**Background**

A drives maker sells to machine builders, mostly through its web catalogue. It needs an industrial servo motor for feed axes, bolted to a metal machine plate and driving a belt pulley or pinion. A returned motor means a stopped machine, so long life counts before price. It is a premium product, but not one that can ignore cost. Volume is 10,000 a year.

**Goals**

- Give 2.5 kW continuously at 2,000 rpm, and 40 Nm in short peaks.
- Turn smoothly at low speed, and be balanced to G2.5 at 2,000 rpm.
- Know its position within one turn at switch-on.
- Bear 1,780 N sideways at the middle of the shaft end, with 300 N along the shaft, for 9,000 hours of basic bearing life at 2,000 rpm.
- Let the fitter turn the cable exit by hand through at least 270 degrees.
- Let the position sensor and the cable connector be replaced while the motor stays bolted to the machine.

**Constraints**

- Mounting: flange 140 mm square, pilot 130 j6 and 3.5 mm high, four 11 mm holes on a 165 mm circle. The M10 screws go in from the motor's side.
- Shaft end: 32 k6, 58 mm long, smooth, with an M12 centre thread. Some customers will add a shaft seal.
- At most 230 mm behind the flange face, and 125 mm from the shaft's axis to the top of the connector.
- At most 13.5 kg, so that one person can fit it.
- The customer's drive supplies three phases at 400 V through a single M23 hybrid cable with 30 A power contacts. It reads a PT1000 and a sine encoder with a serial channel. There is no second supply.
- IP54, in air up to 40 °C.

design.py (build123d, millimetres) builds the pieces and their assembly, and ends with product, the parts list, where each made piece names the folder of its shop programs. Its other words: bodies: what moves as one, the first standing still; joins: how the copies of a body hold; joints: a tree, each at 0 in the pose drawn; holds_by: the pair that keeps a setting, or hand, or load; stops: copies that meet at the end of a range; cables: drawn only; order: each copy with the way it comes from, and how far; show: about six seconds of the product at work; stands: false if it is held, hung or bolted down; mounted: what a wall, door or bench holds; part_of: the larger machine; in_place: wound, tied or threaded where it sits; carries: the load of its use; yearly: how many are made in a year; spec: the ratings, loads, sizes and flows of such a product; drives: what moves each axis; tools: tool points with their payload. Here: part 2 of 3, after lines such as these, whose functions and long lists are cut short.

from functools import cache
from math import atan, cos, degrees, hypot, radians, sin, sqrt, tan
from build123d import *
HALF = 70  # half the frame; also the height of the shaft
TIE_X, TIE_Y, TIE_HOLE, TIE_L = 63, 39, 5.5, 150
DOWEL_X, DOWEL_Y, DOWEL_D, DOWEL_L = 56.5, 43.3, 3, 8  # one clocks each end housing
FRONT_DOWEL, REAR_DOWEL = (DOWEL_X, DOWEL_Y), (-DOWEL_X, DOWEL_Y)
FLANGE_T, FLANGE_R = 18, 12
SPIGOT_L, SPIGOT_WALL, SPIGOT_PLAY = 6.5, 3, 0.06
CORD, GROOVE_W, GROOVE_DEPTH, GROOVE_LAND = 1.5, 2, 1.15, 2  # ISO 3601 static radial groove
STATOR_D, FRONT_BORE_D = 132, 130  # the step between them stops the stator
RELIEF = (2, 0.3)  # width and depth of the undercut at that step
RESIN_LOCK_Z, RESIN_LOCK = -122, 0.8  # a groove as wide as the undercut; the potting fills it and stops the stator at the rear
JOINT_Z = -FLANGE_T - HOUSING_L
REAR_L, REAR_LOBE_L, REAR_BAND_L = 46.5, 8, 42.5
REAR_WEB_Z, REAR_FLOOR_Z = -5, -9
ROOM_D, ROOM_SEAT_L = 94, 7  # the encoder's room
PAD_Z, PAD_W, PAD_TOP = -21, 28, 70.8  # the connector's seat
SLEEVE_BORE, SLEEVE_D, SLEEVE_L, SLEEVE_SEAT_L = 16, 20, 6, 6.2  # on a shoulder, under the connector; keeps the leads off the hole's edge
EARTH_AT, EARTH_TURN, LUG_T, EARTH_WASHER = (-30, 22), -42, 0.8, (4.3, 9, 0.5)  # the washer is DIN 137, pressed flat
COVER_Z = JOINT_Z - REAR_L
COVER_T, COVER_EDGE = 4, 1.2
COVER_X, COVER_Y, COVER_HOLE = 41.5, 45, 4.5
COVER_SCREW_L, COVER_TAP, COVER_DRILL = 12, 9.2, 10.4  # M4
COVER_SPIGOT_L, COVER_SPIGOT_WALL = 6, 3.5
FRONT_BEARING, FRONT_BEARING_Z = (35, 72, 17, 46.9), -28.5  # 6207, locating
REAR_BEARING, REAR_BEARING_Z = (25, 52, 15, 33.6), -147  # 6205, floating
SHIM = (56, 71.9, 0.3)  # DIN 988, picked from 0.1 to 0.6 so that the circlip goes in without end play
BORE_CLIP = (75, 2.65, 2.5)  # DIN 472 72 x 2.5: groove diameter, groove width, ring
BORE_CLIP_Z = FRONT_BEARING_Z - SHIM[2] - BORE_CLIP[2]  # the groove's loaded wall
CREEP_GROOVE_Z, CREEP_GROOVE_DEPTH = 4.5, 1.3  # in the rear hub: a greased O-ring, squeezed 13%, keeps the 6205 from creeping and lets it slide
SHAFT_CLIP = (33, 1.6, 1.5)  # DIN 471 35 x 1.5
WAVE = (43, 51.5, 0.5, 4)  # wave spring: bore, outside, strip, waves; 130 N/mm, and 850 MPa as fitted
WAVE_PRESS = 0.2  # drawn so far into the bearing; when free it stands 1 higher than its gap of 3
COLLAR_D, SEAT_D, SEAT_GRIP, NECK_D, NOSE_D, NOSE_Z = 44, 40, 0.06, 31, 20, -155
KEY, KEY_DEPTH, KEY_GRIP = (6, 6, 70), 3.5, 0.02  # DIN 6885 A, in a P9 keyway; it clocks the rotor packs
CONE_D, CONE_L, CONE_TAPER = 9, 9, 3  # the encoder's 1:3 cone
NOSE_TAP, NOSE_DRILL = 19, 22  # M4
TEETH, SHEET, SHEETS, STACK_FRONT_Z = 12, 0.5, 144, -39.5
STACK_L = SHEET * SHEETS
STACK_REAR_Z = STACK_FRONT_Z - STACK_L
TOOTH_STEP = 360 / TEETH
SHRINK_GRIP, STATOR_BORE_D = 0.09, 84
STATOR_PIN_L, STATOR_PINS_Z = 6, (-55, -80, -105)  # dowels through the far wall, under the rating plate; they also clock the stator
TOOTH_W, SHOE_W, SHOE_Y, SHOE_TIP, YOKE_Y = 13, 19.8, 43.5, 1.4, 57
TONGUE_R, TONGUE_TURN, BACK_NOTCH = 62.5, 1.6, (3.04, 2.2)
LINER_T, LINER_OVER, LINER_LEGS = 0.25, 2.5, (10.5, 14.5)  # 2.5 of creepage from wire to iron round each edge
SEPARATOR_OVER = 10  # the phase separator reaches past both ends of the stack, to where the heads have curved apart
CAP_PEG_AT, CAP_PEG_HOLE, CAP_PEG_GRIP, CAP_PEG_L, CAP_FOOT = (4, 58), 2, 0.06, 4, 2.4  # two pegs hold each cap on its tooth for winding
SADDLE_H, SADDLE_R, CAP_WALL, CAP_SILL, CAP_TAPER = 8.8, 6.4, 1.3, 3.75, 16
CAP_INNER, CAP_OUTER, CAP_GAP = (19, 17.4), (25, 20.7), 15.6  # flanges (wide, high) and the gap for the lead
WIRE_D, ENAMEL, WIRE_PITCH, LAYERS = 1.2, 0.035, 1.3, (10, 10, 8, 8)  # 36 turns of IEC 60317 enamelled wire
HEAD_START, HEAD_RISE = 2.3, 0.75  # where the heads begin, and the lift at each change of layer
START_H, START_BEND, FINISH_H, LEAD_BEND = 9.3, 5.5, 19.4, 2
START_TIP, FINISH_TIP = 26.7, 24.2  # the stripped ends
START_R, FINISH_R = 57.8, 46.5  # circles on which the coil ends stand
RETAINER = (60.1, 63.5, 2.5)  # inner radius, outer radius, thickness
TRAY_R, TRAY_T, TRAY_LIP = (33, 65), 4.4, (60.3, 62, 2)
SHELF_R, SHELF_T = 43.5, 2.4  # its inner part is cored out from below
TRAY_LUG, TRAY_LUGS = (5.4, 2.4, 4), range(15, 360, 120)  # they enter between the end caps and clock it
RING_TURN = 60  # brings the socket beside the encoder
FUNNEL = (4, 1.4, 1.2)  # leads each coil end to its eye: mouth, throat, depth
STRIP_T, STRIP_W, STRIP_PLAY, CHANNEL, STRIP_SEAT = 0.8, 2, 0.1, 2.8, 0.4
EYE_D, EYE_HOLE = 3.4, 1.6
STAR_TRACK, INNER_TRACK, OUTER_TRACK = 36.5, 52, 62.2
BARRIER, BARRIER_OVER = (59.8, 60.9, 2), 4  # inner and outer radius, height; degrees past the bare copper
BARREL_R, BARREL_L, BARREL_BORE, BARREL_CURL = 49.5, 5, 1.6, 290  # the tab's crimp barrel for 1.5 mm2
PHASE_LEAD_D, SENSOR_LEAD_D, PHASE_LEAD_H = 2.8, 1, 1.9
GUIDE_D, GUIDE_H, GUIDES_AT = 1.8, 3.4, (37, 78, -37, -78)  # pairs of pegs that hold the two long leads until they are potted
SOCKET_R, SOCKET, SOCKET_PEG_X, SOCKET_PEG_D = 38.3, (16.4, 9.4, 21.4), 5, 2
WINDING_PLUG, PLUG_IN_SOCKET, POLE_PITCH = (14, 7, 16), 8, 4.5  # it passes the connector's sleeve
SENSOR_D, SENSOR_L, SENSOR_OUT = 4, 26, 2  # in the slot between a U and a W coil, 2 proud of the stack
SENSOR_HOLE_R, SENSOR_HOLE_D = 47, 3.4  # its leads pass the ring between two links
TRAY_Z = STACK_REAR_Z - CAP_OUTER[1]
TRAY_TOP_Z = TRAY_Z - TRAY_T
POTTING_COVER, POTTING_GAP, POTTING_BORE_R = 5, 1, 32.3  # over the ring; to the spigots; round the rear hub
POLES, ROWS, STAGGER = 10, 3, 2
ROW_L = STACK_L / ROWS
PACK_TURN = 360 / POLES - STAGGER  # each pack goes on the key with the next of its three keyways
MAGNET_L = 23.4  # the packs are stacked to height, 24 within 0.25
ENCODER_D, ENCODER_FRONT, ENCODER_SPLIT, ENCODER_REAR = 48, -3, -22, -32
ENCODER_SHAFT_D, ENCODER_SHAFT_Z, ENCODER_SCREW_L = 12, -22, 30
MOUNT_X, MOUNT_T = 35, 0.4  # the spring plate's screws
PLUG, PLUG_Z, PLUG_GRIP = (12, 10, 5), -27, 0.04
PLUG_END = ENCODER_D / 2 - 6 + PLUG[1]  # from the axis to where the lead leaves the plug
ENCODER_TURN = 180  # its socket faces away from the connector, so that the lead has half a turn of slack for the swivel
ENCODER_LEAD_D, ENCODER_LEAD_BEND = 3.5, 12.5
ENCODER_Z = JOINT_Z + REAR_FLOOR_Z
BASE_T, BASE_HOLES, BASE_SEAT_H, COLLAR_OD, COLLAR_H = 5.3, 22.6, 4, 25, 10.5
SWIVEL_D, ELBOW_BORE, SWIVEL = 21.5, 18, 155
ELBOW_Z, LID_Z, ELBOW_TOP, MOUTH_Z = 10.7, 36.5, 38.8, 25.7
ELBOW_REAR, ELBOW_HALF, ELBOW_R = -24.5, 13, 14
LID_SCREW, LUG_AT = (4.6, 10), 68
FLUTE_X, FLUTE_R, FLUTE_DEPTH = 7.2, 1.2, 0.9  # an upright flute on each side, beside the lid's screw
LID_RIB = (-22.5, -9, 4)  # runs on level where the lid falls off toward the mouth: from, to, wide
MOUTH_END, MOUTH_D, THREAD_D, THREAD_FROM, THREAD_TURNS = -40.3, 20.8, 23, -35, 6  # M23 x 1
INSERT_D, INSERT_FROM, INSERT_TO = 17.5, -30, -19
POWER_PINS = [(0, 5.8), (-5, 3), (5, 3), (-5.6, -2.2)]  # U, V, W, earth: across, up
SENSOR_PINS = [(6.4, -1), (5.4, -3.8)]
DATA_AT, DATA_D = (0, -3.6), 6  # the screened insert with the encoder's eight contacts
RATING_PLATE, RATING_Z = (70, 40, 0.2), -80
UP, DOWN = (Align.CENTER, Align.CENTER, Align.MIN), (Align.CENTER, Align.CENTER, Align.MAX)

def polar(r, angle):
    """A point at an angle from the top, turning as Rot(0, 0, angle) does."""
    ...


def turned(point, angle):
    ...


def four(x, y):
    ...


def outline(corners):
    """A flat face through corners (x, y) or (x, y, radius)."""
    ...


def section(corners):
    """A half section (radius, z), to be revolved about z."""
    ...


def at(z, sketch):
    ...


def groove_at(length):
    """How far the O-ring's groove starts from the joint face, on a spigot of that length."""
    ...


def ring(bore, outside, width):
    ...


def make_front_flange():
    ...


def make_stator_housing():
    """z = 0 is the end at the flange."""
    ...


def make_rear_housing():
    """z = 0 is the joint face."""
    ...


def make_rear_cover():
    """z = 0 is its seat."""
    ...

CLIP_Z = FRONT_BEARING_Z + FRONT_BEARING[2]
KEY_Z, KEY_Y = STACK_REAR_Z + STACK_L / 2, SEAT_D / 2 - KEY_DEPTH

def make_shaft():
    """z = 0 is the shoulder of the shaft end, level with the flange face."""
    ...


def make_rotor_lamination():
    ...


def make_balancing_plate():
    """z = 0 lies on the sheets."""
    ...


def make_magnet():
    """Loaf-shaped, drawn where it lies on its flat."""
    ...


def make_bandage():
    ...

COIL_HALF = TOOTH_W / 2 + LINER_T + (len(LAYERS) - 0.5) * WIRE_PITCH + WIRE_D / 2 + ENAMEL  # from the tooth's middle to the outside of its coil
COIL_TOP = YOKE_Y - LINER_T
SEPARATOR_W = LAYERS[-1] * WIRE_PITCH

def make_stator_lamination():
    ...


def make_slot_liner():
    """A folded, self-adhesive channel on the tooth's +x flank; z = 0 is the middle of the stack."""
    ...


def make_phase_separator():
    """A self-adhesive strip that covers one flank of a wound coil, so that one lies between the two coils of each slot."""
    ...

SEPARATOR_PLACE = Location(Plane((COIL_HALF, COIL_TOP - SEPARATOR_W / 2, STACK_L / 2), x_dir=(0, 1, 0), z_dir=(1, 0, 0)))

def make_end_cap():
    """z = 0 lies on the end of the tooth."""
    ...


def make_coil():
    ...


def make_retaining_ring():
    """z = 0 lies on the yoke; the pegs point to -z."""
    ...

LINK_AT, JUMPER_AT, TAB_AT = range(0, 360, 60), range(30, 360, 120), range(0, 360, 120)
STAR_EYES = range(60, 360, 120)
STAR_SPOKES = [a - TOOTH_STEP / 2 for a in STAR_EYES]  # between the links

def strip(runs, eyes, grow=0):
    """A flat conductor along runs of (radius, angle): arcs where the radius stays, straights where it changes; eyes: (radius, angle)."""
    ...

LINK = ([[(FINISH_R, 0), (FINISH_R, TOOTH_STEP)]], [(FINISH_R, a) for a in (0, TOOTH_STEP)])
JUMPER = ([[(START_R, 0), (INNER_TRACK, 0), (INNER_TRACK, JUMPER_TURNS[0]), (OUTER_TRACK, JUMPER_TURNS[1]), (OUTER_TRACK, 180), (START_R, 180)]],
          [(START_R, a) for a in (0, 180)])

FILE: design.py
STAR = ([[(STAR_TRACK, STAR_SPOKES[0]), (STAR_TRACK, STAR_SPOKES[-1])], *[[(STAR_TRACK, spoke), (START_R, spoke), (START_R, a)] for spoke, a in zip(STAR_SPOKES, STAR_EYES)]],
        [(START_R, a) for a in STAR_EYES])
BARREL_AXIS = BARREL_BORE / 2 + STRIP_T
LEAD_TRACK = hypot(BARREL_R, 3 * PHASE_LEAD_D) - 3 * PHASE_LEAD_D  # reached from a barrel by one bend of three diameters
SENSOR_HOLE = polar(SENSOR_HOLE_R, -TOOTH_STEP / 2)


def conductor(runs, eyes):
    with BuildPart() as copper:
        extrude(strip(runs, eyes), amount=STRIP_T, dir=(0, 0, 1))
        with Locations(*[polar(*eye) for eye in eyes]):
            Hole(EYE_HOLE / 2)
    return copper.part


def make_link():
    return conductor(*LINK)


def make_jumper():
    return conductor(*JUMPER)


def make_star_bar():
    return conductor(*STAR)


def tab_face():
    """The flat part of the phase tab: its eye, and the shank from whose edge the barrel curls."""
    with BuildSketch() as flat:
        with Locations((0, BARREL_R)):
            Rectangle(EYE_D / 2 - 0.1, START_R - BARREL_R, align=(Align.MAX, Align.MIN))
        with Locations((0, START_R)):
            Circle(EYE_D / 2)
            Circle(EYE_HOLE / 2, mode=Mode.SUBTRACT)
    return flat.sketch


def make_phase_tab():
    """Its barrel is crimped on the lead before the tab is fitted."""
    with BuildPart() as tab:
        extrude(tab_face(), amount=STRIP_T, dir=(0, 0, 1))
        with BuildSketch(Plane.YZ), Locations((BARREL_R, 0)):
            Rectangle(BARREL_L, STRIP_T, align=(Align.MIN, Align.MIN))
        revolve(axis=Axis((0, 0, BARREL_AXIS), (0, -1, 0)), revolution_arc=BARREL_CURL)
    return tab.part


@cache
def make_connection_ring():
    """z = 0 lies on the end caps, and z points to the rear."""
    (inner, outer), (mouth, throat, cone) = TRAY_R, FUNNEL
    with BuildPart() as tray:
        revolve(section([(inner, TRAY_T - SHELF_T), (SHELF_R - 1, TRAY_T - SHELF_T), (SHELF_R, 0), (TRAY_LIP[0] - 0.1, 0), (TRAY_LIP[0], -TRAY_LIP[2]),
                         (TRAY_LIP[1] - 0.1, -TRAY_LIP[2]), (TRAY_LIP[1], 0), (outer, 0), (outer - 0.05, TRAY_T), (inner + 0.05, TRAY_T)]), Axis.Z)
        with BuildSketch():
            with Locations(*[Rot(0, 0, a) * Pos(0, TRAY_LIP[0] - 0.8) for a in TRAY_LUGS]):
                Rectangle(*TRAY_LUG[:2])
        extrude(amount=-TRAY_LUG[2], taper=4)
        # channels of links and jumpers, seats of star bar and tabs
        for shape, angles in ((LINK, LINK_AT), (JUMPER, JUMPER_AT)):
            channel = strip(*shape, STRIP_PLAY)
            extrude([Pos(0, 0, TRAY_T) * Rot(0, 0, a) * channel.face() for a in angles], amount=CHANNEL, dir=(0, 0, -1), mode=Mode.SUBTRACT)
        with BuildSketch(Plane.XY.offset(TRAY_T)):
            add(strip(*STAR, STRIP_PLAY))
            with Locations(*[Rot(0, 0, a) for a in TAB_AT]):
                SlotCenterPoint((0, (START_R + SHELF_R) / 2), (0, START_R), EYE_D + STRIP_PLAY)
        extrude(amount=-STRIP_SEAT, mode=Mode.SUBTRACT)
        # barriers toward the jumpers' outer track, and the guides of the leads
        wall = section([(BARRIER[0], TRAY_T), (BARRIER[1], TRAY_T), (BARRIER[1] - 0.05, TRAY_T + BARRIER[2]), (BARRIER[0] + 0.05, TRAY_T + BARRIER[2])])
        for first, last in (*zip(STAR_SPOKES, STAR_EYES), *zip(TAB_AT, TAB_AT)):
            revolve(Rot(0, 0, 90 + first - BARRIER_OVER) * wall, Axis.Z, last - first + 2 * BARRIER_OVER)
        with Locations(*[(*polar(LEAD_TRACK + side * (PHASE_LEAD_D + GUIDE_D) / 2, a), TRAY_T) for a in GUIDES_AT for side in (1, -1)]):
            Cone(GUIDE_D / 2, GUIDE_D / 2 - 0.1, GUIDE_H, align=UP)
        # funnels for the coil ends; holes for the sensor's leads and the socket's pegs
        with PolarLocations(START_R, TEETH), Locations((0, 0), (FINISH_R - START_R, 0)):
            Cone(mouth / 2, throat / 2, cone, align=UP, mode=Mode.SUBTRACT)
            Hole(throat / 2)
        with Locations(SENSOR_HOLE):
            Cone(SENSOR_HOLE_D / 2, SENSOR_HOLE_D / 2 + 0.1, TRAY_T, align=UP, mode=Mode.SUBTRACT)
        with Locations((SOCKET_PEG_X, SOCKET_R), (-SOCKET_PEG_X, SOCKET_R)):
            Hole(SOCKET_PEG_D / 2 + 0.05)
    return tray.part


def on_ring(height, turn=0):
    """On the connection ring, so high above its face, in the motor's own frame."""
    return Pos(0, 0, TRAY_TOP_Z - height) * Rot(0, 180, 0) * Rot(0, 0, RING_TURN + turn)


def wedged_sensor():
    """Where the sensor lies on the wires of one coil and on the separator of the next, in the motor's own frame."""
    x, half = COIL_HALF + SENSOR_D / 2, radians(TOOTH_STEP / 2)
    return turned((-x, (x * cos(half) + LINER_T / (2 * cos(half))) / sin(half)), -RING_TURN)


def winding_room():
    """What a wound tooth takes up in the potting; z = 0 is its rear end."""
    with BuildPart() as room:
        for layers in (2, len(LAYERS)):
            half, deep = COIL_HALF - (len(LAYERS) - layers) * WIRE_PITCH, LAYERS[layers - 1] * WIRE_PITCH
            rear = -HEAD_START - 2 * (layers - 1) * HEAD_RISE - (layers < len(LAYERS)) * (HEAD_RISE + WIRE_PITCH)
            with BuildSketch(Plane.XZ.offset(-YOKE_Y)):
                with Locations((0, (rear + STACK_L + HEAD_START) / 2)):
                    SlotCenterToCenter(STACK_L + HEAD_START - rear, 2 * half, rotation=90)
            extrude(amount=deep + LINER_T * (1 if layers == len(LAYERS) else 2))
        # the liners' legs and the separator
        for leg, y in zip(LINER_LEGS, (SHOE_Y, COIL_TOP)):
            with Locations((0, y + LINER_T / 2, STACK_L / 2)):
                Box(2 * leg, LINER_T, STACK_L + 2 * LINER_OVER)
        with Locations(SEPARATOR_PLACE):
            Box(SEPARATOR_W, STACK_L + 2 * SEPARATOR_OVER, LINER_T, align=UP)
        # the caps' flanges and feet
        for (wide, high), y, thick in ((CAP_INNER, SHOE_Y - CAP_WALL, CAP_WALL), (CAP_OUTER, YOKE_Y, CAP_WALL), ((TOOTH_W, CAP_WALL), YOKE_Y, CAP_FOOT)):
            with Locations((0, y + thick / 2, STACK_L / 2)):
                Box(wide, thick, STACK_L + 2 * high)
        # the two ends of the wire
        start, low = START_R + WIRE_PITCH / 2, FINISH_H - LEAD_BEND - WIRE_PITCH
        extrude(at(-START_H + START_BEND / 4, outline([(WIRE_PITCH, start), (-TOOTH_W / 2, start), (-TOOTH_W / 2, COIL_TOP - 1), (WIRE_PITCH, COIL_TOP - 1)])),
                amount=CAP_OUTER[1] - START_H + START_BEND / 4, dir=(0, 0, -1))
        extrude(at(-HEAD_START, outline([(COIL_HALF, COIL_TOP), (COIL_HALF - 2, COIL_TOP), (-1, FINISH_R + 0.5), (-1, FINISH_R - 1), (0.6, FINISH_R - 1), (COIL_HALF, COIL_TOP - 1.5)])),
                amount=CAP_OUTER[1] - HEAD_START, dir=(0, 0, -1))
        for r, tip in ((START_R, START_TIP), (FINISH_R, FINISH_TIP)):
            with Locations((0, r, -low)):
                Cylinder(FUNNEL[1] / 2 - 0.02, tip - low, align=DOWN)
    return room.part


def lead_room():
    """What the socket's leads and the tabs take up in the potting, drawn on the ring's face."""
    r = PHASE_LEAD_D / 2 + 0.6
    with BuildPart() as room:
        with BuildSketch():
            for way in (1, -1):
                turn = TAB_AT[1] - degrees(atan(3 * PHASE_LEAD_D / BARREL_R))
                SlotArc(Edge.make_three_point_arc(*[polar(LEAD_TRACK, way * a) for a in (10, turn / 2, turn)]), 2 * r)
                SlotArc(Edge.make_tangent_arc(polar(BARREL_R, way * TAB_AT[1]), polar(-1, way * TAB_AT[1]), polar(LEAD_TRACK, way * turn)), 2 * r + 0.4)
            SlotCenterPoint((0, (SOCKET_R + BARREL_R) / 2), (0, BARREL_R), 2 * r)
            SlotCenterPoint((Vector(SENSOR_HOLE) + (SOCKET_PEG_X, LEAD_TRACK)) / 2, SENSOR_HOLE, SENSOR_HOLE_D + 1)
            with Locations(*[Rot(0, 0, a) * Pos(0, BARREL_R + BARREL_L / 2) for a in TAB_AT]):
                Rectangle(2 * BARREL_AXIS + 0.1, BARREL_L + 0.1)
        extrude(amount=PHASE_LEAD_H + r, dir=(0, 0, 1))
        with Locations(*[Rot(0, 0, a) for a in TAB_AT]), Locations((0, (START_R + SHELF_R) / 2, -STRIP_SEAT)):
            Box(EYE_D + 2 * STRIP_PLAY, START_R - SHELF_R + EYE_D + 2 * STRIP_PLAY, STRIP_T, align=UP)
        with Locations((0, SOCKET_R, 0)):
            add(socket_body())
            with Locations((SOCKET_PEG_X, 0), (-SOCKET_PEG_X, 0)):
                Cylinder(SOCKET_PEG_D / 2 + STRIP_PLAY, SHELF_T, align=DOWN)
    return room.part


def make_potting():
    """Resin, poured under vacuum round a mandrel once the stator is in its housing. It fills the slots and closes over both heads and the connection ring."""
    bore, seat, front = STATOR_BORE_D / 2, STATOR_D / 2, FRONT_BORE_D / 2
    front_step, rear_step, end = -FLANGE_T - SPIGOT_L - POTTING_GAP, JOINT_Z + SPIGOT_L + POTTING_GAP, TRAY_TOP_Z - POTTING_COVER
    tip, half = SHOE_W / 2, TOOTH_STEP / 2
    bore_y = sqrt(bore ** 2 - tip ** 2)
    side = [turned(p, half) for p in ((tip, bore_y), (tip, bore_y + SHOE_TIP), (tip - 1.2, SHOE_Y), (tip - 1.2, YOKE_Y))]
    slot = outline([*side, (0, YOKE_Y / cos(radians(half))), *[(-x, y) for x, y in side[::-1]]])
    with BuildPart() as resin:
        revolve(section([(bore, STACK_FRONT_Z), (front, STACK_FRONT_Z), (front, front_step), (front - SPIGOT_WALL - POTTING_GAP, front_step),
                         (front - SPIGOT_WALL - POTTING_GAP, STACK_FRONT_Z + CAP_OUTER[1]), (bore, STACK_FRONT_Z + CAP_OUTER[1])]), Axis.Z)
        revolve(section([(bore, STACK_REAR_Z), (seat, STACK_REAR_Z), (seat, RESIN_LOCK_Z), (seat + RESIN_LOCK, RESIN_LOCK_Z), (seat + RESIN_LOCK, RESIN_LOCK_Z - RELIEF[0]),
                         (seat, RESIN_LOCK_Z - RELIEF[0]), (seat, rear_step), (seat - SPIGOT_WALL - POTTING_GAP, rear_step), (seat - SPIGOT_WALL - POTTING_GAP, end),
                         (POTTING_BORE_R, end), (POTTING_BORE_R, TRAY_Z), (bore, TRAY_Z)]), Axis.Z)
        extrude([Pos(0, 0, STACK_REAR_Z) * Rot(0, 0, half + k * TOOTH_STEP) * slot.face() for k in range(TEETH)], amount=STACK_L, dir=(0, 0, 1))
        # the back notches, round the pins
        with BuildSketch(Plane.XY.offset(STACK_REAR_Z)), PolarLocations(seat - 0.02, TEETH):
            Rectangle(BACK_NOTCH[1] - 0.15, BACK_NOTCH[0] - 0.1, align=(Align.MAX, Align.CENTER))
        extrude(amount=STACK_L)
        with Locations(*[Location((seat, 0, z), (0, 90, 0)) for z in STATOR_PINS_Z]):
            Cylinder(DOWEL_D / 2, STATOR_PIN_L, mode=Mode.SUBTRACT)
        with Locations((0, 0, STACK_REAR_Z)), PolarLocations(0, TEETH):
            add(winding_room(), mode=Mode.SUBTRACT)
        with Locations((0, 0, STACK_FRONT_Z), (0, 0, STACK_REAR_Z - RETAINER[2])):
            add(ring(2 * RETAINER[0], 2 * RETAINER[1], RETAINER[2]), mode=Mode.SUBTRACT)
        # the sensor and the way of its leads
        with Locations((*wedged_sensor(), STACK_REAR_Z - SENSOR_OUT)):
            Cylinder(SENSOR_D / 2 + 0.05, SENSOR_L, align=UP, mode=Mode.SUBTRACT)
        with BuildSketch(Plane.XY.offset(TRAY_TOP_Z)):
            SlotCenterPoint(*[polar(r, half - RING_TURN) for r in ((SENSOR_HOLE_R + hypot(*wedged_sensor())) / 2, SENSOR_HOLE_R)], SENSOR_HOLE_D + 0.4)
        extrude(amount=STACK_REAR_Z - SENSOR_OUT - TRAY_TOP_Z + 1, mode=Mode.SUBTRACT)
        # the connection ring with all that lies on it
        add(on_ring(-TRAY_T) * make_connection_ring(), mode=Mode.SUBTRACT)
        for shape, angles, floor in ((LINK, LINK_AT, CHANNEL), (JUMPER, JUMPER_AT, CHANNEL), (STAR, [0], STRIP_SEAT)):
            bed = strip(*shape, STRIP_PLAY)
            extrude([on_ring(-floor, a) * bed.face() for a in angles], amount=STRIP_T, dir=(0, 0, -1), mode=Mode.SUBTRACT)
        add(on_ring(0) * lead_room(), mode=Mode.SUBTRACT)
    return resin.part.solids().sort_by(SortBy.VOLUME)[-1]


def make_rating_plate():
    with BuildPart() as label:
        with BuildSketch():
            RectangleRounded(*RATING_PLATE[:2], 2)
        extrude(amount=RATING_PLATE[2])
    return label.part


# ================================================================ bought pieces

def raceway(bore, outside, width, land, play):
    """The ring that the balls sweep."""
    with BuildPart() as balls:
        with Locations((0, 0, width / 2)):
            Torus((bore + outside) / 4, 0.15 * (outside - bore) + play)
    return balls.part


def make_inner_ring(bore, outside, width, land):
    with BuildPart() as inner:
        add(ring(bore, land, width))
        chamfer(inner.edges().filter_by(GeomType.CIRCLE).group_by(SortBy.RADIUS)[0], 0.6)
        add(raceway(bore, outside, width, land, 0.03), mode=Mode.SUBTRACT)
    return inner.part


def make_outer_ring(bore, outside, width, land):
    """With its balls and seals."""
    with BuildPart() as outer:
        add(ring(land + 0.1, outside, width))
        chamfer(outer.edges().filter_by(GeomType.CIRCLE).group_by(SortBy.RADIUS)[-1], 0.6)
        for z in (0, width - 0.4):
            with Locations((0, 0, z)):
                add(ring(land, outside - 9, 0.4), mode=Mode.SUBTRACT)
        add(raceway(bore, outside, width, land, 0))
    return outer.part


def make_circlip(groove, t, width, lug):
    """A retaining ring as it sits in its groove; width and lug are negative for a bore."""
    r = groove / 2
    with BuildPart() as clip:
        with BuildSketch():
            with Locations((0, -width / 4)):
                Circle(r + 0.75 * width)
            with Locations(*[(side * (abs(lug) / 2 + 2), r + lug / 2 - 0.4) for side in (1, -1)]):
                Circle(abs(lug) / 2, mode=Mode.ADD if width > 0 else Mode.SUBTRACT)
        if width > 0:
            extrude(amount=t)
            Hole(r)
        else:
            Cylinder(r, t, align=UP)
            extrude(amount=t, mode=Mode.SUBTRACT)
        with Locations(*[(side * (abs(lug) / 2 + 2), r + lug / 2 - 0.4) for side in (1, -1)]):
            Hole(1.25)
        with Locations((0, r)):
            Box(3, 20, 3 * t, mode=Mode.SUBTRACT)
    return clip.part


def make_wave_spring():
    bore, outside, t, waves = WAVE
    rise = (REAR_BEARING_Z - JOINT_Z - REAR_WEB_Z + WAVE_PRESS - t) / 2
    rims = [Edge.make_spline([Vector(*polar(d / 2, a), rise * (1 - cos(radians(waves * a)))) for a in range(0, 360, 5)], periodic=True) for d in (bore, outside)]
    with BuildPart() as spring:
        extrude(Face.make_surface_from_curves(*rims), amount=t, dir=(0, 0, 1))
    return spring.part


def make_o_ring(bore, cord=CORD):
    with BuildPart() as seal:
        Torus((bore + cord) / 2, cord / 2)
    return seal.part


def make_screw(d, length, head_d, head_h, key, pan=False):
    """ISO 4762, or with a pan head ISO 7045."""
    with BuildPart() as screw:
        revolve(section([(0, -length), (0.38 * d, -length), (d / 2, 0.12 * d - length), (d / 2, 0), (head_d / 2, 0),
                         (head_d / 2, head_h, head_h * (0.6 if pan else 0.1)), (0, head_h)]), Axis.Z)
        with BuildSketch(Plane.XY.offset(head_h)):
            RegularPolygon(key / 2, 6, major_radius=False)
        extrude(amount=-0.55 * head_h, mode=Mode.SUBTRACT)
    return screw.part


def make_key():
    """DIN 6885 A, lying on z = 0."""
    with BuildPart() as key:
        with BuildSketch():
            SlotOverall(KEY[2], KEY[0])
        extrude(amount=KEY[1])
        chamfer(key.edges().filter_by(Plane.XY), 0.3)
    return key.part


def make_shim():
    return ring(*SHIM)


def socket_body():
    with BuildPart() as body:
        with BuildSketch():
            RectangleRounded(*SOCKET[:2], 2.5)
        extrude(amount=SOCKET[2])
        chamfer(body.edges().group_by(Axis.Z)[-1], 0.5)
    return body.part


def make_winding_socket():
    """It stands on two pegs, takes its five leads at its foot, and is keyed for its plug."""
    with BuildPart() as socket:
        add(socket_body())
        with Locations((SOCKET_PEG_X, 0), (-SOCKET_PEG_X, 0)):
            Cylinder(SOCKET_PEG_D / 2, SHELF_T, align=DOWN)
        with Locations((0, 0, SOCKET[2] - PLUG_IN_SOCKET)):
            add(make_winding_plug(WINDING_PLUG[0] - PLUG_GRIP), mode=Mode.SUBTRACT)
    return socket.part


def make_winding_plug(width=WINDING_PLUG[0]):
    with BuildPart() as plug:
        Box(width, *WINDING_PLUG[1:], align=UP)
        chamfer(plug.edges().filter_by(Axis.Z).group_by(Axis.Y)[-1], 1.8)
        chamfer(plug.edges().group_by(Axis.Z)[0], 0.5)
    return plug.part


def make_dowel(length=DOWEL_L):
    with BuildPart() as dowel:
        Cylinder(DOWEL_D / 2, length, align=UP)
        chamfer(dowel.edges().filter_by(GeomType.CIRCLE), 0.3)
    return dowel.part


def make_sensor():
    with BuildPart() as sensor:
        Cylinder(SENSOR_D / 2, SENSOR_L, align=UP)
        fillet(sensor.edges().filter_by(GeomType.CIRCLE).sort_by(Axis.Z)[-1], 1.5)
    return sensor.part


def make_lead_sleeve():
    return ring(SLEEVE_BORE, SLEEVE_D, SLEEVE_L)


def make_earth_lug():
    """DIN 46234 ring lug for M4, its barrel along +y."""
    with BuildPart() as lug:
        Cylinder(4, LUG_T, align=UP)
        with Locations((0, 5, 0)):
            Box(3.4, 6, LUG_T, align=UP)
        with Locations(Location((0, 9.5, 2), (90, 0, 0))):
            Cylinder(2, 6)
        Hole(4.3 / 2)
    return lug.part


def make_earth_washer():
    return ring(*EARTH_WASHER)


def make_encoder_body():
    """z = 0 is the floor that its spring plate is screwed to."""
    r = ENCODER_D / 2
    with BuildPart() as body:
        revolve(section([(ENCODER_SHAFT_D / 2 + 0.05, ENCODER_FRONT), (r, ENCODER_FRONT), (r, ENCODER_SPLIT), (r - 1.5, ENCODER_SPLIT),
                         (r - 1.5, ENCODER_SPLIT + 5), (ENCODER_SHAFT_D / 2 + 0.05, ENCODER_SPLIT + 5)]), Axis.Z)
    return body.part


def make_encoder_mount():
    """The spring plate: stiff against turning, soft along the shaft."""
    t, knee = MOUNT_T, ENCODER_D / 2 + 2
    foot = [(knee, ENCODER_FRONT), (knee + 3, -t), (MOUNT_X + 4, -t)]
    side = [*foot, *[(x - 0.15 * (x < MOUNT_X), z + t) for x, z in foot[::-1]]]
    with BuildPart() as mount:
        extrude(Plane.XZ * outline([*side, *[(-x, z) for x, z in side[::-1]]]), amount=knee, both=True)
        with BuildSketch():
            Circle(ENCODER_D / 2 - 2)
            SlotOverall(2 * MOUNT_X + 8, 12)
            Circle(ENCODER_D / 2 - 10, mode=Mode.SUBTRACT)
            with Locations((MOUNT_X, 0), (-MOUNT_X, 0)):
                Circle(3.4 / 2, mode=Mode.SUBTRACT)
        extrude(amount=-5, mode=Mode.INTERSECT)
    return mount.part


def make_encoder_shaft():
    """With its 1:3 cone and the glass disc."""
    mouth, r, disc = NOSE_Z - ENCODER_Z, ENCODER_SHAFT_D / 2, ENCODER_SPLIT + 3
    small = (CONE_D - CONE_L / CONE_TAPER) / 2
    with BuildPart() as shaft:
        revolve(section([(2.15, mouth + CONE_L), (small, mouth + CONE_L), (CONE_D / 2, mouth), (CONE_D / 2, mouth - 1), (r, mouth - 1), (r, disc), (19, disc),
                         (19, disc - 1), (r, disc - 1), (r, ENCODER_SHAFT_Z), (3.8, ENCODER_SHAFT_Z), (3.8, mouth + NOSE_TAP - 2 - ENCODER_SCREW_L),
                         (2.15, mouth + NOSE_TAP - 2 - ENCODER_SCREW_L)]), Axis.Z)
    return shaft.part


def make_encoder_board():
    with BuildPart() as board:
        with Locations((0, 0, ENCODER_SPLIT - 1.6)):
            add(ring(ENCODER_SHAFT_D + 2, ENCODER_D - 2, 1.6))
            with PolarLocations(14, 3, -90):
                Box(7, 7, 1.5, align=DOWN)
        with Locations((0, 16, ENCODER_SPLIT)):
            Box(4, 4, 1.2, align=UP)
    return board.part


def make_encoder_cap():
    """With the keyed socket for the lead."""
    r = ENCODER_D / 2
    with BuildPart() as cap:
        revolve(section([(r - 1, ENCODER_SPLIT), (r, ENCODER_SPLIT), (r, ENCODER_REAR, 1.5), (4.5, ENCODER_REAR), (4.5, ENCODER_REAR + 1), (r - 1, ENCODER_REAR + 1)]), Axis.Z)
        with Locations((0, r - 4, PLUG_Z - 0.6)):
            Box(PLUG[0] + 2, 8, PLUG[2] + 2)
        with Locations((0, r - 6 + PLUG[1] / 2, PLUG_Z - 0.6)):
            add(make_encoder_plug(PLUG[0] - PLUG_GRIP), mode=Mode.SUBTRACT)
    return cap.part


def make_encoder_plug(width=PLUG[0]):
    with BuildPart() as plug:
        Box(width, *PLUG[1:])
        chamfer(plug.edges().filter_by(Axis.Y).group_by(Axis.Z)[-1], 1.2)
    return plug.part


def make_connector_flange():
    with BuildPart() as base:
        with BuildSketch():
            RectangleRounded(PAD_W, PAD_W, 2.7)
        extrude(amount=BASE_T)
        fillet(base.faces().sort_by(Axis.Z)[-1].edges(), 0.8)
        with Locations(*[(x, y, BASE_SEAT_H) for x, y in four(BASE_HOLES / 2, BASE_HOLES / 2)]):
            Cylinder(3.2, 5, align=UP, mode=Mode.SUBTRACT)
            Hole(3.2 / 2)
        Cylinder(COLLAR_OD / 2, COLLAR_H, align=UP)
        add(stop_lug(BASE_T - 1, COLLAR_H, 0))
        # bore with a ledge for the elbow's bead, and the groove of the seat's O-ring
        revolve(section([(0, 0), (SWIVEL_D / 2 + 0.05, 0), (SWIVEL_D / 2 + 0.05, 1.6), (SWIVEL_D / 2 - 0.65, 1.6), (SWIVEL_D / 2 - 0.65, 3),
                         (SWIVEL_D / 2 + 0.05, 3), (SWIVEL_D / 2 + 0.05, COLLAR_H), (0, COLLAR_H)]), Axis.Z, mode=Mode.SUBTRACT)
        add(ring(22.6, 26.4, GROOVE_DEPTH), mode=Mode.SUBTRACT)
    return base.part


def stop_lug(z0, z1, turn):
    """The two lugs that end the swivel meet after SWIVEL degrees either way."""
    with BuildPart() as lug:
        inner = COLLAR_OD / 2 + (0.1 if turn else -1)
        revolve(Rot(0, 0, LUG_AT + turn - (180 - SWIVEL) / 2) * section([(inner, z0), (ELBOW_R - 0.2, z0), (ELBOW_R - 0.2, z1), (inner, z1)]), Axis.Z, 180 - SWIVEL)
    return lug.part


@cache
def elbow_body():
    """The outside of the angled housing and its lid."""
    rear, half = ELBOW_REAR, ELBOW_HALF
    with BuildPart() as body:
        with BuildSketch(Plane.XY.offset(ELBOW_Z)):
            plan = [(rear, half - 2, 1), (rear + 12, half, 40), (LID_SCREW[0] + 3.4, half, 3), (ELBOW_R, 6, 8)]
            add(outline([*plan, *[(x, -y, r) for x, y, r in plan[::-1]]]))
        extrude(amount=ELBOW_TOP - ELBOW_Z, dir=(0, 0, 1))
        extrude(Plane.XZ * outline([(rear - 1, ELBOW_Z - 1), (ELBOW_R + 1, ELBOW_Z - 1), (ELBOW_R + 1, ELBOW_TOP), (rear + 14, ELBOW_TOP, 80), (rear - 1, ELBOW_TOP - 1.6)]),
                amount=half + 1, both=True, mode=Mode.INTERSECT)
        # it rounds off toward the mouth, and toward the collar
        revolve(section([(ELBOW_R - 2.5, ELBOW_Z), (ELBOW_R + 2, ELBOW_Z), (ELBOW_R + 2, ELBOW_Z + 12)]).rotate(Axis.Z, -90), Axis.Z, 180, mode=Mode.SUBTRACT)
        revolve(Plane.XY.offset(MOUTH_Z) * outline([(rear, THREAD_D / 2), (rear + 7, THREAD_D / 2 + 8), (rear, THREAD_D / 2 + 8)]),
                Axis((0, 0, MOUTH_Z), (-1, 0, 0)), 180, mode=Mode.SUBTRACT)
        revolve(section([(0, ELBOW_Z), (ELBOW_R - 2, ELBOW_Z), (ELBOW_R, ELBOW_Z + 4, 3), (ELBOW_R, MOUTH_Z + 4, 4), (ELBOW_R - 4, MOUTH_Z + 8), (0, MOUTH_Z + 8)]), Axis.Z)
        with Locations(*[(FLUTE_X, side * (half + FLUTE_R - FLUTE_DEPTH), LID_Z - 1.5) for side in (1, -1)]):
            Cylinder(FLUTE_R, LID_Z, align=DOWN, mode=Mode.SUBTRACT)
    return body.part


def make_connector_elbow():
    r = SWIVEL_D / 2
    with BuildPart() as elbow:
        add(elbow_body())
        split(bisect_by=Plane.XY.offset(LID_Z), keep=Keep.BOTTOM)
        # spigot with its bead and the groove of the friction ring
        revolve(section([(0, 0.3), (r, 0.3), (r, 1.55), (r - 0.75, 1.55), (r - 0.75, 3.05), (r, 3.05), (r, 6), (r - 1.1, 6), (r - 1.1, 8), (r, 8),
                         (r, ELBOW_Z), (0, ELBOW_Z)]), Axis.Z)
        add(stop_lug(BASE_SEAT_H + 3, ELBOW_Z + 3, 180))
        Cylinder(ELBOW_BORE / 2, 20, align=UP, mode=Mode.SUBTRACT)
        extrude(at(ELBOW_Z + 3, outline([(INSERT_TO, -9.5), (-1, -9.5), (10.5, -5, 4), (10.5, 5, 4), (-1, 9.5), (INSERT_TO, 9.5)])), amount=30, mode=Mode.SUBTRACT)
        with Locations(Location((ELBOW_REAR, 0, MOUTH_Z), (0, 90, 0))):
            Cylinder(INSERT_D / 2, 2 * (INSERT_TO - ELBOW_REAR), mode=Mode.SUBTRACT)
        with Locations(*[(LID_SCREW[0], side * LID_SCREW[1], LID_Z) for side in (1, -1)]):
            Hole(1, 5)
    return elbow.part


def make_connector_lid():
    with BuildPart() as lid:
        add(elbow_body())
        split(bisect_by=Plane.XY.offset(LID_Z), keep=Keep.TOP)
        fillet([e for e in lid.edges() if e.bounding_box().min.Z > LID_Z + 0.1 and e.bounding_box().size.Y < 20], 0.6)
        with BuildSketch(Plane.XY.offset(LID_Z)), Locations(((LID_RIB[0] + LID_RIB[1]) / 2, 0)):
            SlotOverall(LID_RIB[1] - LID_RIB[0], LID_RIB[2])
        extrude(amount=ELBOW_TOP - LID_Z - 0.1, taper=10)
        with Locations(*[(LID_SCREW[0], side * LID_SCREW[1], LID_Z + 0.6) for side in (1, -1)]):
            Cylinder(3.2, 3, align=UP, mode=Mode.SUBTRACT)
            Hole(1.1)
        with Locations((ELBOW_R - 4.5, 0, ELBOW_TOP)):
            Hole(2, 0.6)
    return lid.part


def make_connector_mouth():
    """M23 x 1; its axis is z, which points out of the mouth from the elbow's face."""
    r, end, first = MOUTH_D / 2, ELBOW_REAR - MOUTH_END, ELBOW_REAR - THREAD_FROM
    thread = [p for k in range(THREAD_TURNS) for p in ((THREAD_D / 2 - 0.55, first - k), (THREAD_D / 2, first - k - 0.4), (THREAD_D / 2, first - k - 0.6))]
    with BuildPart() as mouth:
        revolve(section([(INSERT_D / 2, 0), (INSERT_D / 2, ELBOW_REAR - INSERT_FROM), (r - 1, ELBOW_REAR - INSERT_FROM), (r - 1, end), (r - 0.3, end), (r, end - 0.3), (r, first),
                         *thread, (r, first - THREAD_TURNS), (r, 2.8), (r + 0.6, 2.8), (r + 0.6, 2.1), (9.75, 2.1), (9.75, 0)]), Axis.Z)
    return mouth.part


def pin_places(pins):
    return [Location((INSERT_TO, y, MOUTH_Z + z), (0, -90, 0)) for y, z in pins]

def make_contact_carrier():
    with BuildPart() as carrier:
        with Locations(pin_places([(0, 0)])):
            Cylinder(INSERT_D / 2, INSERT_TO - INSERT_FROM, align=UP)
        for pins, d in ((POWER_PINS, 2), (SENSOR_PINS, 1), ([DATA_AT], DATA_D)):
            with Locations(*pin_places(pins)):
                Cylinder(d / 2, 40, mode=Mode.SUBTRACT)
    return carrier.part


def make_pin(d):
    with BuildPart() as pin:
        revolve(section([(0, -2), (d / 2 + 0.4, -2), (d / 2 + 0.4, 0), (d / 2, 0), (d / 2, 19, 0.4 * d), (0, 19)]), Axis.Z)
    return pin.part


def make_data_insert():
    with BuildPart() as insert:
        Cylinder(DATA_D / 2, 18, align=UP)
        with Locations((0, 0, 18)):
            Hole(DATA_D / 2 - 0.4, 5)
        with Locations((0, 0, 13)), PolarLocations(1.7, 8):
            Cylinder(0.3, 4.5, align=UP)
    return insert.part


# ================================================================ places

AXIS = Location(Plane((0, 0, HALF), x_dir=(0, 1, 0), z_dir=(1, 0, 0)))  # the flange face is x = 0
CONNECTOR = Pos(JOINT_Z + PAD_Z, 0, HALF + PAD_TOP)
MOUTH = CONNECTOR * Location((ELBOW_REAR, 0, MOUTH_Z), (0, -90, 0))
TEETH_AT = [k * TOOTH_STEP for k in range(TEETH)]
ROW_TURN = [(row - (ROWS - 1) / 2) * PACK_TURN for row in range(ROWS)]
PACK_SHEETS = SHEETS // ROWS
SEAL_Z, COVER_SEAL_Z = (groove_at(length) + GROOVE_W / 2 for length in (SPIGOT_L, COVER_SPIGOT_L))


def on(z, turn=0, xy=(0, 0)):
    """On the motor's axis, z pointing to the shaft end."""
    return AXIS * Pos(*xy, z) * Rot(0, 0, turn)


def back(z, turn=0, xy=(0, 0)):
    """The same, z pointing to the rear."""
    return AXIS * Pos(*xy, z) * Rot(0, 180, 0) * Rot(0, 0, turn)


if __name__ == "__main__":
    stator_sheet, rotor_sheet, liner, cap, coil = make_stator_lamination(), make_rotor_lamination(), make_slot_liner(), make_end_cap(), make_coil()
    retainer, link, jumper, tab, magnet, plate = make_retaining_ring(), make_link(), make_jumper(), make_phase_tab(), make_magnet(), make_balancing_plate()
    tie_screw, cover_screw, small_screw = make_screw(5, TIE_L, 8.5, 5, 4), make_screw(4, COVER_SCREW_L, 8, 3.1, 3, True), make_screw(3, 6, 5.5, 3, 2.5)
    base_screw, lid_screw, dowel = make_screw(3, 10, 5.6, 2.4, 2, True), make_screw(2, 5, 4, 1.6, 1.5, True), make_dowel()
    power_pin, sensor_pin, separator, stator_pin = make_pin(2), make_pin(1), make_phase_separator(), make_dowel(STATOR_PIN_L)
    assembly = Compound(children=[
        on(0) * make_front_flange(),  # Front flange-1
        on(-FLANGE_T) * make_stator_housing(),  # Stator housing-1
        on(JOINT_Z) * make_rear_housing(),  # Rear housing-1
        on(COVER_Z) * make_rear_cover(),  # Rear cover-1
        *[back(JOINT_Z - REAR_LOBE_L, 0, xy) * tie_screw for xy in four(TIE_X, TIE_Y)],  # Tie screw
        *[back(COVER_Z - COVER_T, 0, xy) * cover_screw for xy in four(COVER_X, COVER_Y)],  # Cover screw
        *[on(z - DOWEL_L / 2, 0, xy) * dowel for z, xy in ((-FLANGE_T, FRONT_DOWEL), (JOINT_Z, REAR_DOWEL))],  # Dowel
        *[on(z, 0, (HALF, 0)) * Rot(0, -90, 0) * stator_pin for z in STATOR_PINS_Z],  # Stator pin
        on(-FLANGE_T - SEAL_Z) * make_o_ring(FRONT_BORE_D - 2 * GROOVE_DEPTH - 0.2),  # Front O-ring-1
        on(JOINT_Z + SEAL_Z) * make_o_ring(STATOR_D - 2 * GROOVE_DEPTH - 0.2),  # Rear O-ring-1
        on(COVER_Z + COVER_SEAL_Z) * make_o_ring(ROOM_D - 2 * GROOVE_DEPTH - 0.2),  # Cover O-ring-1
        Location(Plane((RATING_Z, HALF, HALF), x_dir=(1, 0, 0), z_dir=(0, 1, 0))) * make_rating_plate(),  # Rating plate-1
        *[on(STACK_REAR_Z + k * SHEET, a) * stator_sheet for a in TEETH_AT for k in range(SHEETS)],  # Stator lamination
        *[on(STACK_REAR_Z + STACK_L / 2, a) * Rot(0, flip, 0) * liner for a in TEETH_AT for flip in (0, 180)],  # Slot liner
        *[place * cap for a in TEETH_AT for place in (on(STACK_FRONT_Z, a), back(STACK_REAR_Z, -a))],  # End cap
        *[on(STACK_REAR_Z, a) * coil for a in TEETH_AT],  # Coil
        *[on(STACK_REAR_Z, a) * SEPARATOR_PLACE * separator for a in TEETH_AT],  # Phase separator
        *[place * retainer for place in (on(STACK_FRONT_Z), back(STACK_REAR_Z))],  # Retaining ring
        AXIS * on_ring(-TRAY_T) * make_connection_ring(),  # Connection ring-1
        *[AXIS * on_ring(-CHANNEL, a) * link for a in LINK_AT],  # Link
        *[AXIS * on_ring(-CHANNEL, a) * jumper for a in JUMPER_AT],  # Jumper
        *[AXIS * on_ring(-STRIP_SEAT, a) * tab for a in TAB_AT],  # Phase tab
        AXIS * on_ring(-STRIP_SEAT) * make_star_bar(),  # Star bar-1
        AXIS * on_ring(0) * Pos(0, SOCKET_R) * make_winding_socket(),  # Winding socket-1
        AXIS * on_ring(SOCKET[2] - PLUG_IN_SOCKET) * Pos(0, SOCKET_R) * make_winding_plug(),  # Winding plug-1
        on(STACK_REAR_Z - SENSOR_OUT, 0, wedged_sensor()) * make_sensor(),  # Temperature sensor-1
        on(0) * make_potting(),  # Potting-1
        on(0) * make_shaft(),  # Shaft-1
        on(0) * Plane((0, KEY_Y, KEY_Z), x_dir=(0, 0, 1), z_dir=(0, 1, 0)).location * make_key(),  # Rotor key-1
        *[place * plate for place in (on(STACK_FRONT_Z), back(STACK_REAR_Z))],  # Balancing plate
        *[on(STACK_FRONT_Z - (k + 1) * SHEET, ROW_TURN[k // PACK_SHEETS]) * rotor_sheet for k in range(SHEETS)],  # Rotor lamination
        *[on(STACK_FRONT_Z - (row + 0.5) * ROW_L - MAGNET_L / 2, ROW_TURN[row] + k * 360 / POLES) * magnet for row in range(ROWS) for k in range(POLES)],  # Magnet
        on(STACK_REAR_Z) * make_bandage(),  # Bandage-1
        on(FRONT_BEARING_Z) * make_inner_ring(*FRONT_BEARING),  # Front bearing inner ring-1
        on(FRONT_BEARING_Z) * make_outer_ring(*FRONT_BEARING),  # Front bearing outer ring-1
        on(REAR_BEARING_Z) * make_inner_ring(*REAR_BEARING),  # Rear bearing inner ring-1
        on(REAR_BEARING_Z) * make_outer_ring(*REAR_BEARING),  # Rear bearing outer ring-1
        on(FRONT_BEARING_Z - SHIM[2]) * make_shim(),  # Bearing shim-1
        on(BORE_CLIP_Z) * make_circlip(BORE_CLIP[0], BORE_CLIP[2], -6.4, -7.8),  # Bore circlip-1
        on(CLIP_Z) * make_circlip(SHAFT_CLIP[0], SHAFT_CLIP[2], 3.9, 5.6),  # Shaft circlip-1
        on(JOINT_Z + REAR_WEB_Z) * make_wave_spring(),  # Wave spring-1
        on(JOINT_Z + CREEP_GROOVE_Z + GROOVE_W / 2) * make_o_ring(REAR_BEARING[1] + 2 * (CREEP_GROOVE_DEPTH - CORD) + 0.1),  # Bearing O-ring-1
        on(ENCODER_Z, ENCODER_TURN) * make_encoder_body(),  # Encoder body-1
        on(ENCODER_Z, ENCODER_TURN) * make_encoder_mount(),  # Encoder spring plate-1
        on(ENCODER_Z) * make_encoder_shaft(),  # Encoder shaft-1
        on(ENCODER_Z, ENCODER_TURN) * make_encoder_board(),  # Encoder board-1
        on(ENCODER_Z, ENCODER_TURN) * make_encoder_cap(),  # Encoder cap-1
        on(ENCODER_Z + PLUG_Z - 0.6, ENCODER_TURN, polar(PLUG_END - PLUG[1] / 2, ENCODER_TURN)) * make_encoder_plug(),  # Encoder plug-1
        back(NOSE_Z + NOSE_TAP - 2 - ENCODER_SCREW_L) * make_screw(4, ENCODER_SCREW_L, 7, 4, 3),  # Encoder screw-1
        *[back(ENCODER_Z - MOUNT_T, 0, (x, 0)) * small_screw for x in (MOUNT_X, -MOUNT_X)],  # Spring plate screw
        back(ENCODER_Z, -EARTH_TURN, EARTH_AT) * make_earth_lug(),  # Earth lug-1
        back(ENCODER_Z - LUG_T, 0, EARTH_AT) * make_earth_washer(),  # Earth washer-1
        back(ENCODER_Z - LUG_T - EARTH_WASHER[2], 0, EARTH_AT) * make_screw(4, 8, 7, 4, 3),  # Earth screw-1
        CONNECTOR * Pos(0, 0, -SLEEVE_SEAT_L) * make_lead_sleeve(),  # Lead sleeve-1
        CONNECTOR * make_connector_flange(),  # Connector flange-1
        CONNECTOR * Pos(0, 0, GROOVE_DEPTH - CORD / 2) * make_o_ring(23),  # Connector seat O-ring-1
        *[CONNECTOR * Pos(x, y, BASE_SEAT_H) * base_screw for x, y in four(BASE_HOLES / 2, BASE_HOLES / 2)],  # Connector screw
        CONNECTOR * make_connector_elbow(),  # Connector elbow-1
        CONNECTOR * Pos(0, 0, 7) * make_o_ring(19),  # Connector friction ring-1
        CONNECTOR * make_connector_lid(),  # Connector lid-1
        *[CONNECTOR * Pos(LID_SCREW[0], side * LID_SCREW[1], LID_Z + 0.6) * lid_screw for side in (1, -1)],  # Connector lid screw
        MOUTH * make_connector_mouth(),  # Connector mouth-1
        MOUTH * Pos(0, 0, 1.05) * make_o_ring(19.3, 2.4),  # Connector mouth O-ring-1
        CONNECTOR * make_contact_carrier(),  # Contact carrier-1
        *[CONNECTOR * place * power_pin for place in pin_places(POWER_PINS)],  # Power pin
        *[CONNECTOR * place * sensor_pin for place in pin_places(SENSOR_PINS)],  # Sensor pin
        CONNECTOR * pin_places([DATA_AT])[0] * make_data_insert(),  # Data insert-1
    ])


# ================================================================ product

REAR, FRONT, ABOVE = [-1, 0, 0], [1, 0, 0], [0, 0, 1]


def copies(piece, count):
    return [f"{piece}-{k + 1}" for k in range(count)]


def sheet_of(tooth, k):
    return f"Stator lamination-{tooth * SHEETS + k + 1}"


def world(xy, z=0, height=HALF):
    """A point of the motor's own frame in the product's; with height = 0, a direction."""
    return [z, xy[0], height + xy[1]]


def put(names, way=None, travel=None):
    step = {"put": [names] if isinstance(names, str) else names}
    return step | {"from": way, "travel": travel} if way else step


def tooth_steps(t):
    return [put(sheet_of(t, 0)), *[put(sheet_of(t, k), FRONT, 2) for k in range(1, SHEETS)],
            put(f"End cap-{2 * t + 1}", FRONT, 5), put(f"End cap-{2 * t + 2}", REAR, 5),
            put(f"Slot liner-{2 * t + 1}", world(turned((1, 0), TEETH_AT[t]), 0, 0), 15),
            put(f"Slot liner-{2 * t + 2}", world(turned((-1, 0), TEETH_AT[t]), 0, 0), 15),
            {"put": [f"Coil-{t + 1}"], "in_place": "wound"}, put(f"Phase separator-{t + 1}", world(turned((1, 0), TEETH_AT[t]), 0, 0), 10)]


def pack_steps(row):
    first = row * PACK_SHEETS + 1
    return [put(f"Rotor lamination-{first}"), *[put(f"Rotor lamination-{first + k}", REAR, 2) for k in range(1, PACK_SHEETS)]]


def coil_at(angle):
    """The coil whose ends come up at that angle of the connection ring."""
    return f"Coil-{round(-(angle + RING_TURN) / TOOTH_STEP) % TEETH + 1}"


def from_pin(pin, x, y, tail=2):
    """A lead from its contact, round the elbow and down through the swivel at (x, y)."""
    seat = CONNECTOR.position
    return [["connector", list(seat + (INSERT_TO + tail, pin[0], MOUTH_Z + pin[1])), FRONT],
            ["connector", list(seat + (x, y, MOUTH_Z + pin[1] - (x - INSERT_TO - tail))), [0, 0, -1]]]


def ring_way(xy, height, way):
    """A cable's point and direction, given on the connection ring's face."""
    place = AXIS * on_ring(0)
    return ["frame", list((place * Pos(*xy, height)).position), list((place * Pos(*way)).position - place.position)]


def to_plug(pin, drop, pole, r, z):
    """From a contact down into the encoder's room, in a slack bow round the encoder at radius r, and forward into the winding's plug."""
    bow = degrees(atan(pole[0] / SOCKET_R)) + RING_TURN - 20
    return [*from_pin(pin, *drop), ["frame", world((drop[1], ROOM_D / 2), JOINT_Z + PAD_Z + drop[0]), [0, 0, -1]],
            ["frame", world(polar(r, -bow), z), world(polar(1, -bow - 90), 0, 0)],
            ring_way((-pole[0], SOCKET_R + pole[1]), SOCKET[2] - PLUG_IN_SOCKET + WINDING_PLUG[2], (0, 0, -1))]


def to_encoder():
    """From the data insert down into the encoder's room, in a slack bow round the side away from the phases, and inward into the plug."""
    z, wide = ENCODER_Z + PLUG_Z - 0.6, hypot(PLUG_END, ENCODER_LEAD_BEND) + ENCODER_LEAD_BEND
    bow = [(32, 35, z + 6), (40, 95, z + 2), (wide, ENCODER_TURN - degrees(atan(ENCODER_LEAD_BEND / PLUG_END)), z)]
    return [*from_pin(DATA_AT, -4.5, 0, 0), ["frame", world((0, ROOM_D / 2), JOINT_Z + PAD_Z - 4.5), [0, 0, -1]],
            *[["frame", world(polar(r, a), along), world(polar(1, a + 90), 0, 0)] for r, a, along in bow],
            ["frame", world(polar(PLUG_END, ENCODER_TURN), z), world(polar(-1, ENCODER_TURN), 0, 0)]]


def to_tab(angle):
    """From the socket's foot, along the connection ring between its guides, into the barrel of the phase tab at that angle."""
    barrel, way = ring_way(polar(BARREL_R, angle), BARREL_AXIS - STRIP_SEAT, (*polar(1, angle), 0)), 1 if angle > 0 else -1
    if not angle:
        return [ring_way((0, SOCKET_R + SOCKET[1] / 2), PHASE_LEAD_H - STRIP_SEAT, (0, 1, 0)), barrel]
    first, last = degrees(atan(SOCKET[0] / 2 / LEAD_TRACK)), abs(angle) - degrees(atan(3 * PHASE_LEAD_D / BARREL_R))
    return [*[ring_way(polar(LEAD_TRACK, way * a), PHASE_LEAD_H, (*polar(1, way * (a + 90)), 0)) for a in (first, *GUIDES_AT[:2], last)], barrel]


def sensor_lead(k):
    """From the sensor between the winding heads, through the ring, to the socket's foot."""
    shift, foot = (k - 0.5) * (SENSOR_LEAD_D + 0.1), Vector(SOCKET_PEG_X + 1.5, SOCKET_R + SOCKET[1] / 2)
    start, hole = (polar(r + shift, -TOOTH_STEP / 2) for r in (hypot(*wedged_sensor()), SENSOR_HOLE_R))
    return [ring_way(start, TRAY_TOP_Z - STACK_REAR_Z + SENSOR_OUT, (0, 0, 1)), ring_way(hole, -TRAY_T, (0, 0, 1)), ring_way(hole, -1, (0, 0, 1)),
            ring_way(tuple(foot)[:2], 2.5 + shift, tuple((foot - Vector(hole)).normalized()))]


def bought(name, finish, **more):
    return {"bought": name, "finish": finish, **more}


def made(folder, material, finish, **more):
    return {"folder": folder, "material": material, "finish": finish, **more}


PAINT = "#2e2d2b paint"  # RAL 9005, matt; pilot, seats, threads and joint faces are masked
ENCODER = "optical absolute encoder, singleturn, 128 sine periods, SIL 2, 7 to 12 V 60 mA, cone 1:3"
PLUG_IN = "M23 hybrid connector, angled and rotatable, 630 V 30 A, 4 power, 2 sensor and 8 data contacts"
WINDING_PLUG_IN = "keyed, latching crimp connector, 3 shrouded poles 630 V 30 A and 2 signal poles, 150 C"
PHASE_COLOURS = ("red plastic", "white plastic", "blue plastic")
ROTOR = ["Shaft-1", "Rotor key-1", *copies("Balancing plate", 2), *copies("Rotor lamination", SHEETS), *copies("Magnet", ROWS * POLES), "Bandage-1",
         "Front bearing inner ring-1", "Rear bearing inner ring-1", "Shaft circlip-1", "Encoder shaft-1", "Encoder screw-1"]
ELBOW = ["Connector elbow-1", "Connector friction ring-1", "Connector lid-1", *copies("Connector lid screw", 2), "Connector mouth-1",
         "Connector mouth O-ring-1", "Contact carrier-1", *copies("Power pin", 4), *copies("Sensor pin", 2), "Data insert-1"]
EARTH_END = Vector(EARTH_AT) + Vector(polar(12.5, EARTH_TURN))

product = {
    "name": "Synchronous servo motor, 140 mm flange",
    "yearly": 10000,
    "pieces": {
        "Front flange": made("front_flange", "aluminium A380", PAINT),
        "Stator housing": made("stator_housing", "aluminium 6063-T6", PAINT),
        "Rear housing": made("rear_housing", "aluminium A380", PAINT),
        "Rear cover": made("rear_cover", "aluminium A380", PAINT),
        "Shaft": made("shaft", "steel C45", "steel"),
        "Rotor lamination": made("rotor_lamination", "electrical steel M400-50A", "steel"),
        "Balancing plate": made("balancing_plate", "aluminium 6061-T6", "aluminium"),
        "Stator lamination": made("stator_lamination", "electrical steel M400-50A", "steel"),
        "Slot liner": made("slot_liner", "PET", "#efe6cf plastic", flexible=True),  # a laminate of aramid paper and PET, class F
        "Phase separator": made("phase_separator", "PET", "#efe6cf plastic", flexible=True),  # the same laminate
        "End cap": made("end_cap", "PPS-GF40", "#c9b58a plastic"),
        "Coil": made("coil", "copper", "copper", flexible=True),
        "Retaining ring": made("retaining_ring", "PPS-GF40", "#c9b58a plastic"),
        "Connection ring": made("connection_ring", "PPS-GF40", "#c9b58a plastic"),
        "Link": made("link", "copper", "tin"),
        "Jumper": made("jumper", "copper", "tin"),
        "Star bar": made("star_bar", "copper", "tin"),
        "Phase tab": made("phase_tab", "copper", "tin"),
        "Rating plate": made("rating_plate", "PET", "light grey plastic"),
        "Magnet": bought("NdFeB magnet N42SH, loaf 20 x 23.4 x 4.5, nickel plated", "nickel", material="steel", grams=12.5),
        "Bandage": bought("resin-filled glass banding tape 0.3 x 24", "#d8cf9e plastic", material="PBT-GF30", grams=10),
        "Potting": bought("filled epoxy potting resin, class H, 1 W/mK, 1.7 g/cm3", "#3a3632 plastic", material="PPS-GF40", grams=480),
        "Rotor key": bought("parallel key DIN 6885 A 6 x 6 x 70", "steel", material="steel C45"),
        "Front bearing inner ring": bought("ball bearing 6207-2RS C3, 35 x 72 x 17", "steel", material="steel", grams=80),
        "Front bearing outer ring": bought("ball bearing 6207-2RS C3, 35 x 72 x 17", "steel", material="steel", grams=210),
        "Rear bearing inner ring": bought("BEARING 6205", "steel", grams=38),  # sealed, 2RS C3
        "Rear bearing outer ring": bought("BEARING 6205", "steel", grams=90),
        "Bearing shim": bought("shim ring DIN 988 56 x 72 x 0.3", "steel", material="spring steel"),
        "Bearing O-ring": bought("ORING 52x1.5", "black rubber", material="rubber FKM"),
        "Bore circlip": bought("circlip DIN 472 72 x 2.5", "blackened steel", material="spring steel", flexible=True),
        "Shaft circlip": bought("circlip DIN 471 35 x 1.5", "blackened steel", material="spring steel", flexible=True),
        "Wave spring": bought("wave spring washer for bearings 52, 43 x 51.5 x 0.5, four waves, 4 high, 130 N at 3", "blackened steel",
                              material="spring steel", flexible=True),
        "Front O-ring": bought("ORING 127x1.5", "black rubber", material="rubber FKM"),
        "Rear O-ring": bought("ORING 129x1.5", "black rubber", material="rubber FKM"),
        "Cover O-ring": bought("ORING 91x1.5", "black rubber", material="rubber FKM"),
        "Connector seat O-ring": bought("ORING 23x1.5", "black rubber", material="rubber FKM"),
        # The tie screws are longer than ISO 4762 lists, and come from a screw maker to order. All screws have a thread-locking patch
        "Tie screw": bought("long socket head tie screw M5 x 150, class 10.9", "blackened steel", material="alloy steel 42CrMo4",
                            threads=[{"male": True, "d": 5, "pitch": 0.8, "from": [0, 0, 22 - TIE_L], "to": [0, 0, -TIE_L]}]),
        "Cover screw": bought("ISO7045 M4x12", "blackened steel"),
        "Connector screw": bought("ISO7045 M3x10", "blackened steel"),
        "Encoder screw": bought("ISO4762 M4x30", "steel"),
        "Spring plate screw": bought("ISO4762 M3x6", "steel"),
        "Earth screw": bought("ISO4762 M4x8", "zinc steel"),
        "Earth washer": bought("DIN137 M4", "zinc steel"),
        "Earth lug": bought("ring terminal DIN 46234 4-2.5", "tin", material="copper"),
        "Lead sleeve": bought("silicone sleeve 16 x 20, 6 long", "#b5482f rubber", material="silicone"),
        "Dowel": bought("ISO2338 3x8", "steel"),
        "Stator pin": bought("ISO2338 3x6", "steel"),
        "Temperature sensor": bought("PT1000 temperature sensor in an insulating sleeve 4 x 26, 1 mA", "white plastic",
                                     material="PBT-GF30", grams=1),
        "Encoder body": bought(ENCODER, "aluminium", material="aluminium 6061-T6", grams=70),
        "Encoder spring plate": bought(ENCODER, "stainless steel", material="stainless spring steel 301", grams=4),
        "Encoder shaft": bought(ENCODER, "stainless steel", material="stainless steel 303", grams=18),
        "Encoder board": bought(ENCODER, "green plastic", material="FR4", grams=6),
        "Encoder cap": bought(ENCODER, "black plastic", material="PBT-GF30", grams=5),
        "Encoder plug": bought("keyed crimp plug, 8 poles, 2 mm pitch", "white plastic", material="PA6", grams=1),
        "Winding socket": bought(f"socket of a {WINDING_PLUG_IN}", "black plastic", material="PPS-GF40", grams=6),
        "Winding plug": bought(f"plug of a {WINDING_PLUG_IN}", "black plastic", material="PPS-GF40", grams=4),
        "Connector flange": bought(PLUG_IN, PAINT, material="zinc", grams=17),
        "Connector elbow": bought(PLUG_IN, PAINT, material="zinc", grams=72),
        "Connector friction ring": bought(PLUG_IN, "black rubber", material="rubber FKM"),
        "Connector lid": bought(PLUG_IN, PAINT, material="zinc", grams=12),
        "Connector lid screw": bought(PLUG_IN, "blackened steel", material="steel"),
        "Connector mouth": bought(PLUG_IN, "chrome", material="zinc", grams=10),
        "Connector mouth O-ring": bought(PLUG_IN, "black rubber", material="rubber FKM"),
        "Contact carrier": bought(PLUG_IN, "black plastic", material="PBT-GF30 V0"),
        "Power pin": bought(PLUG_IN, "brass", material="brass C360"),
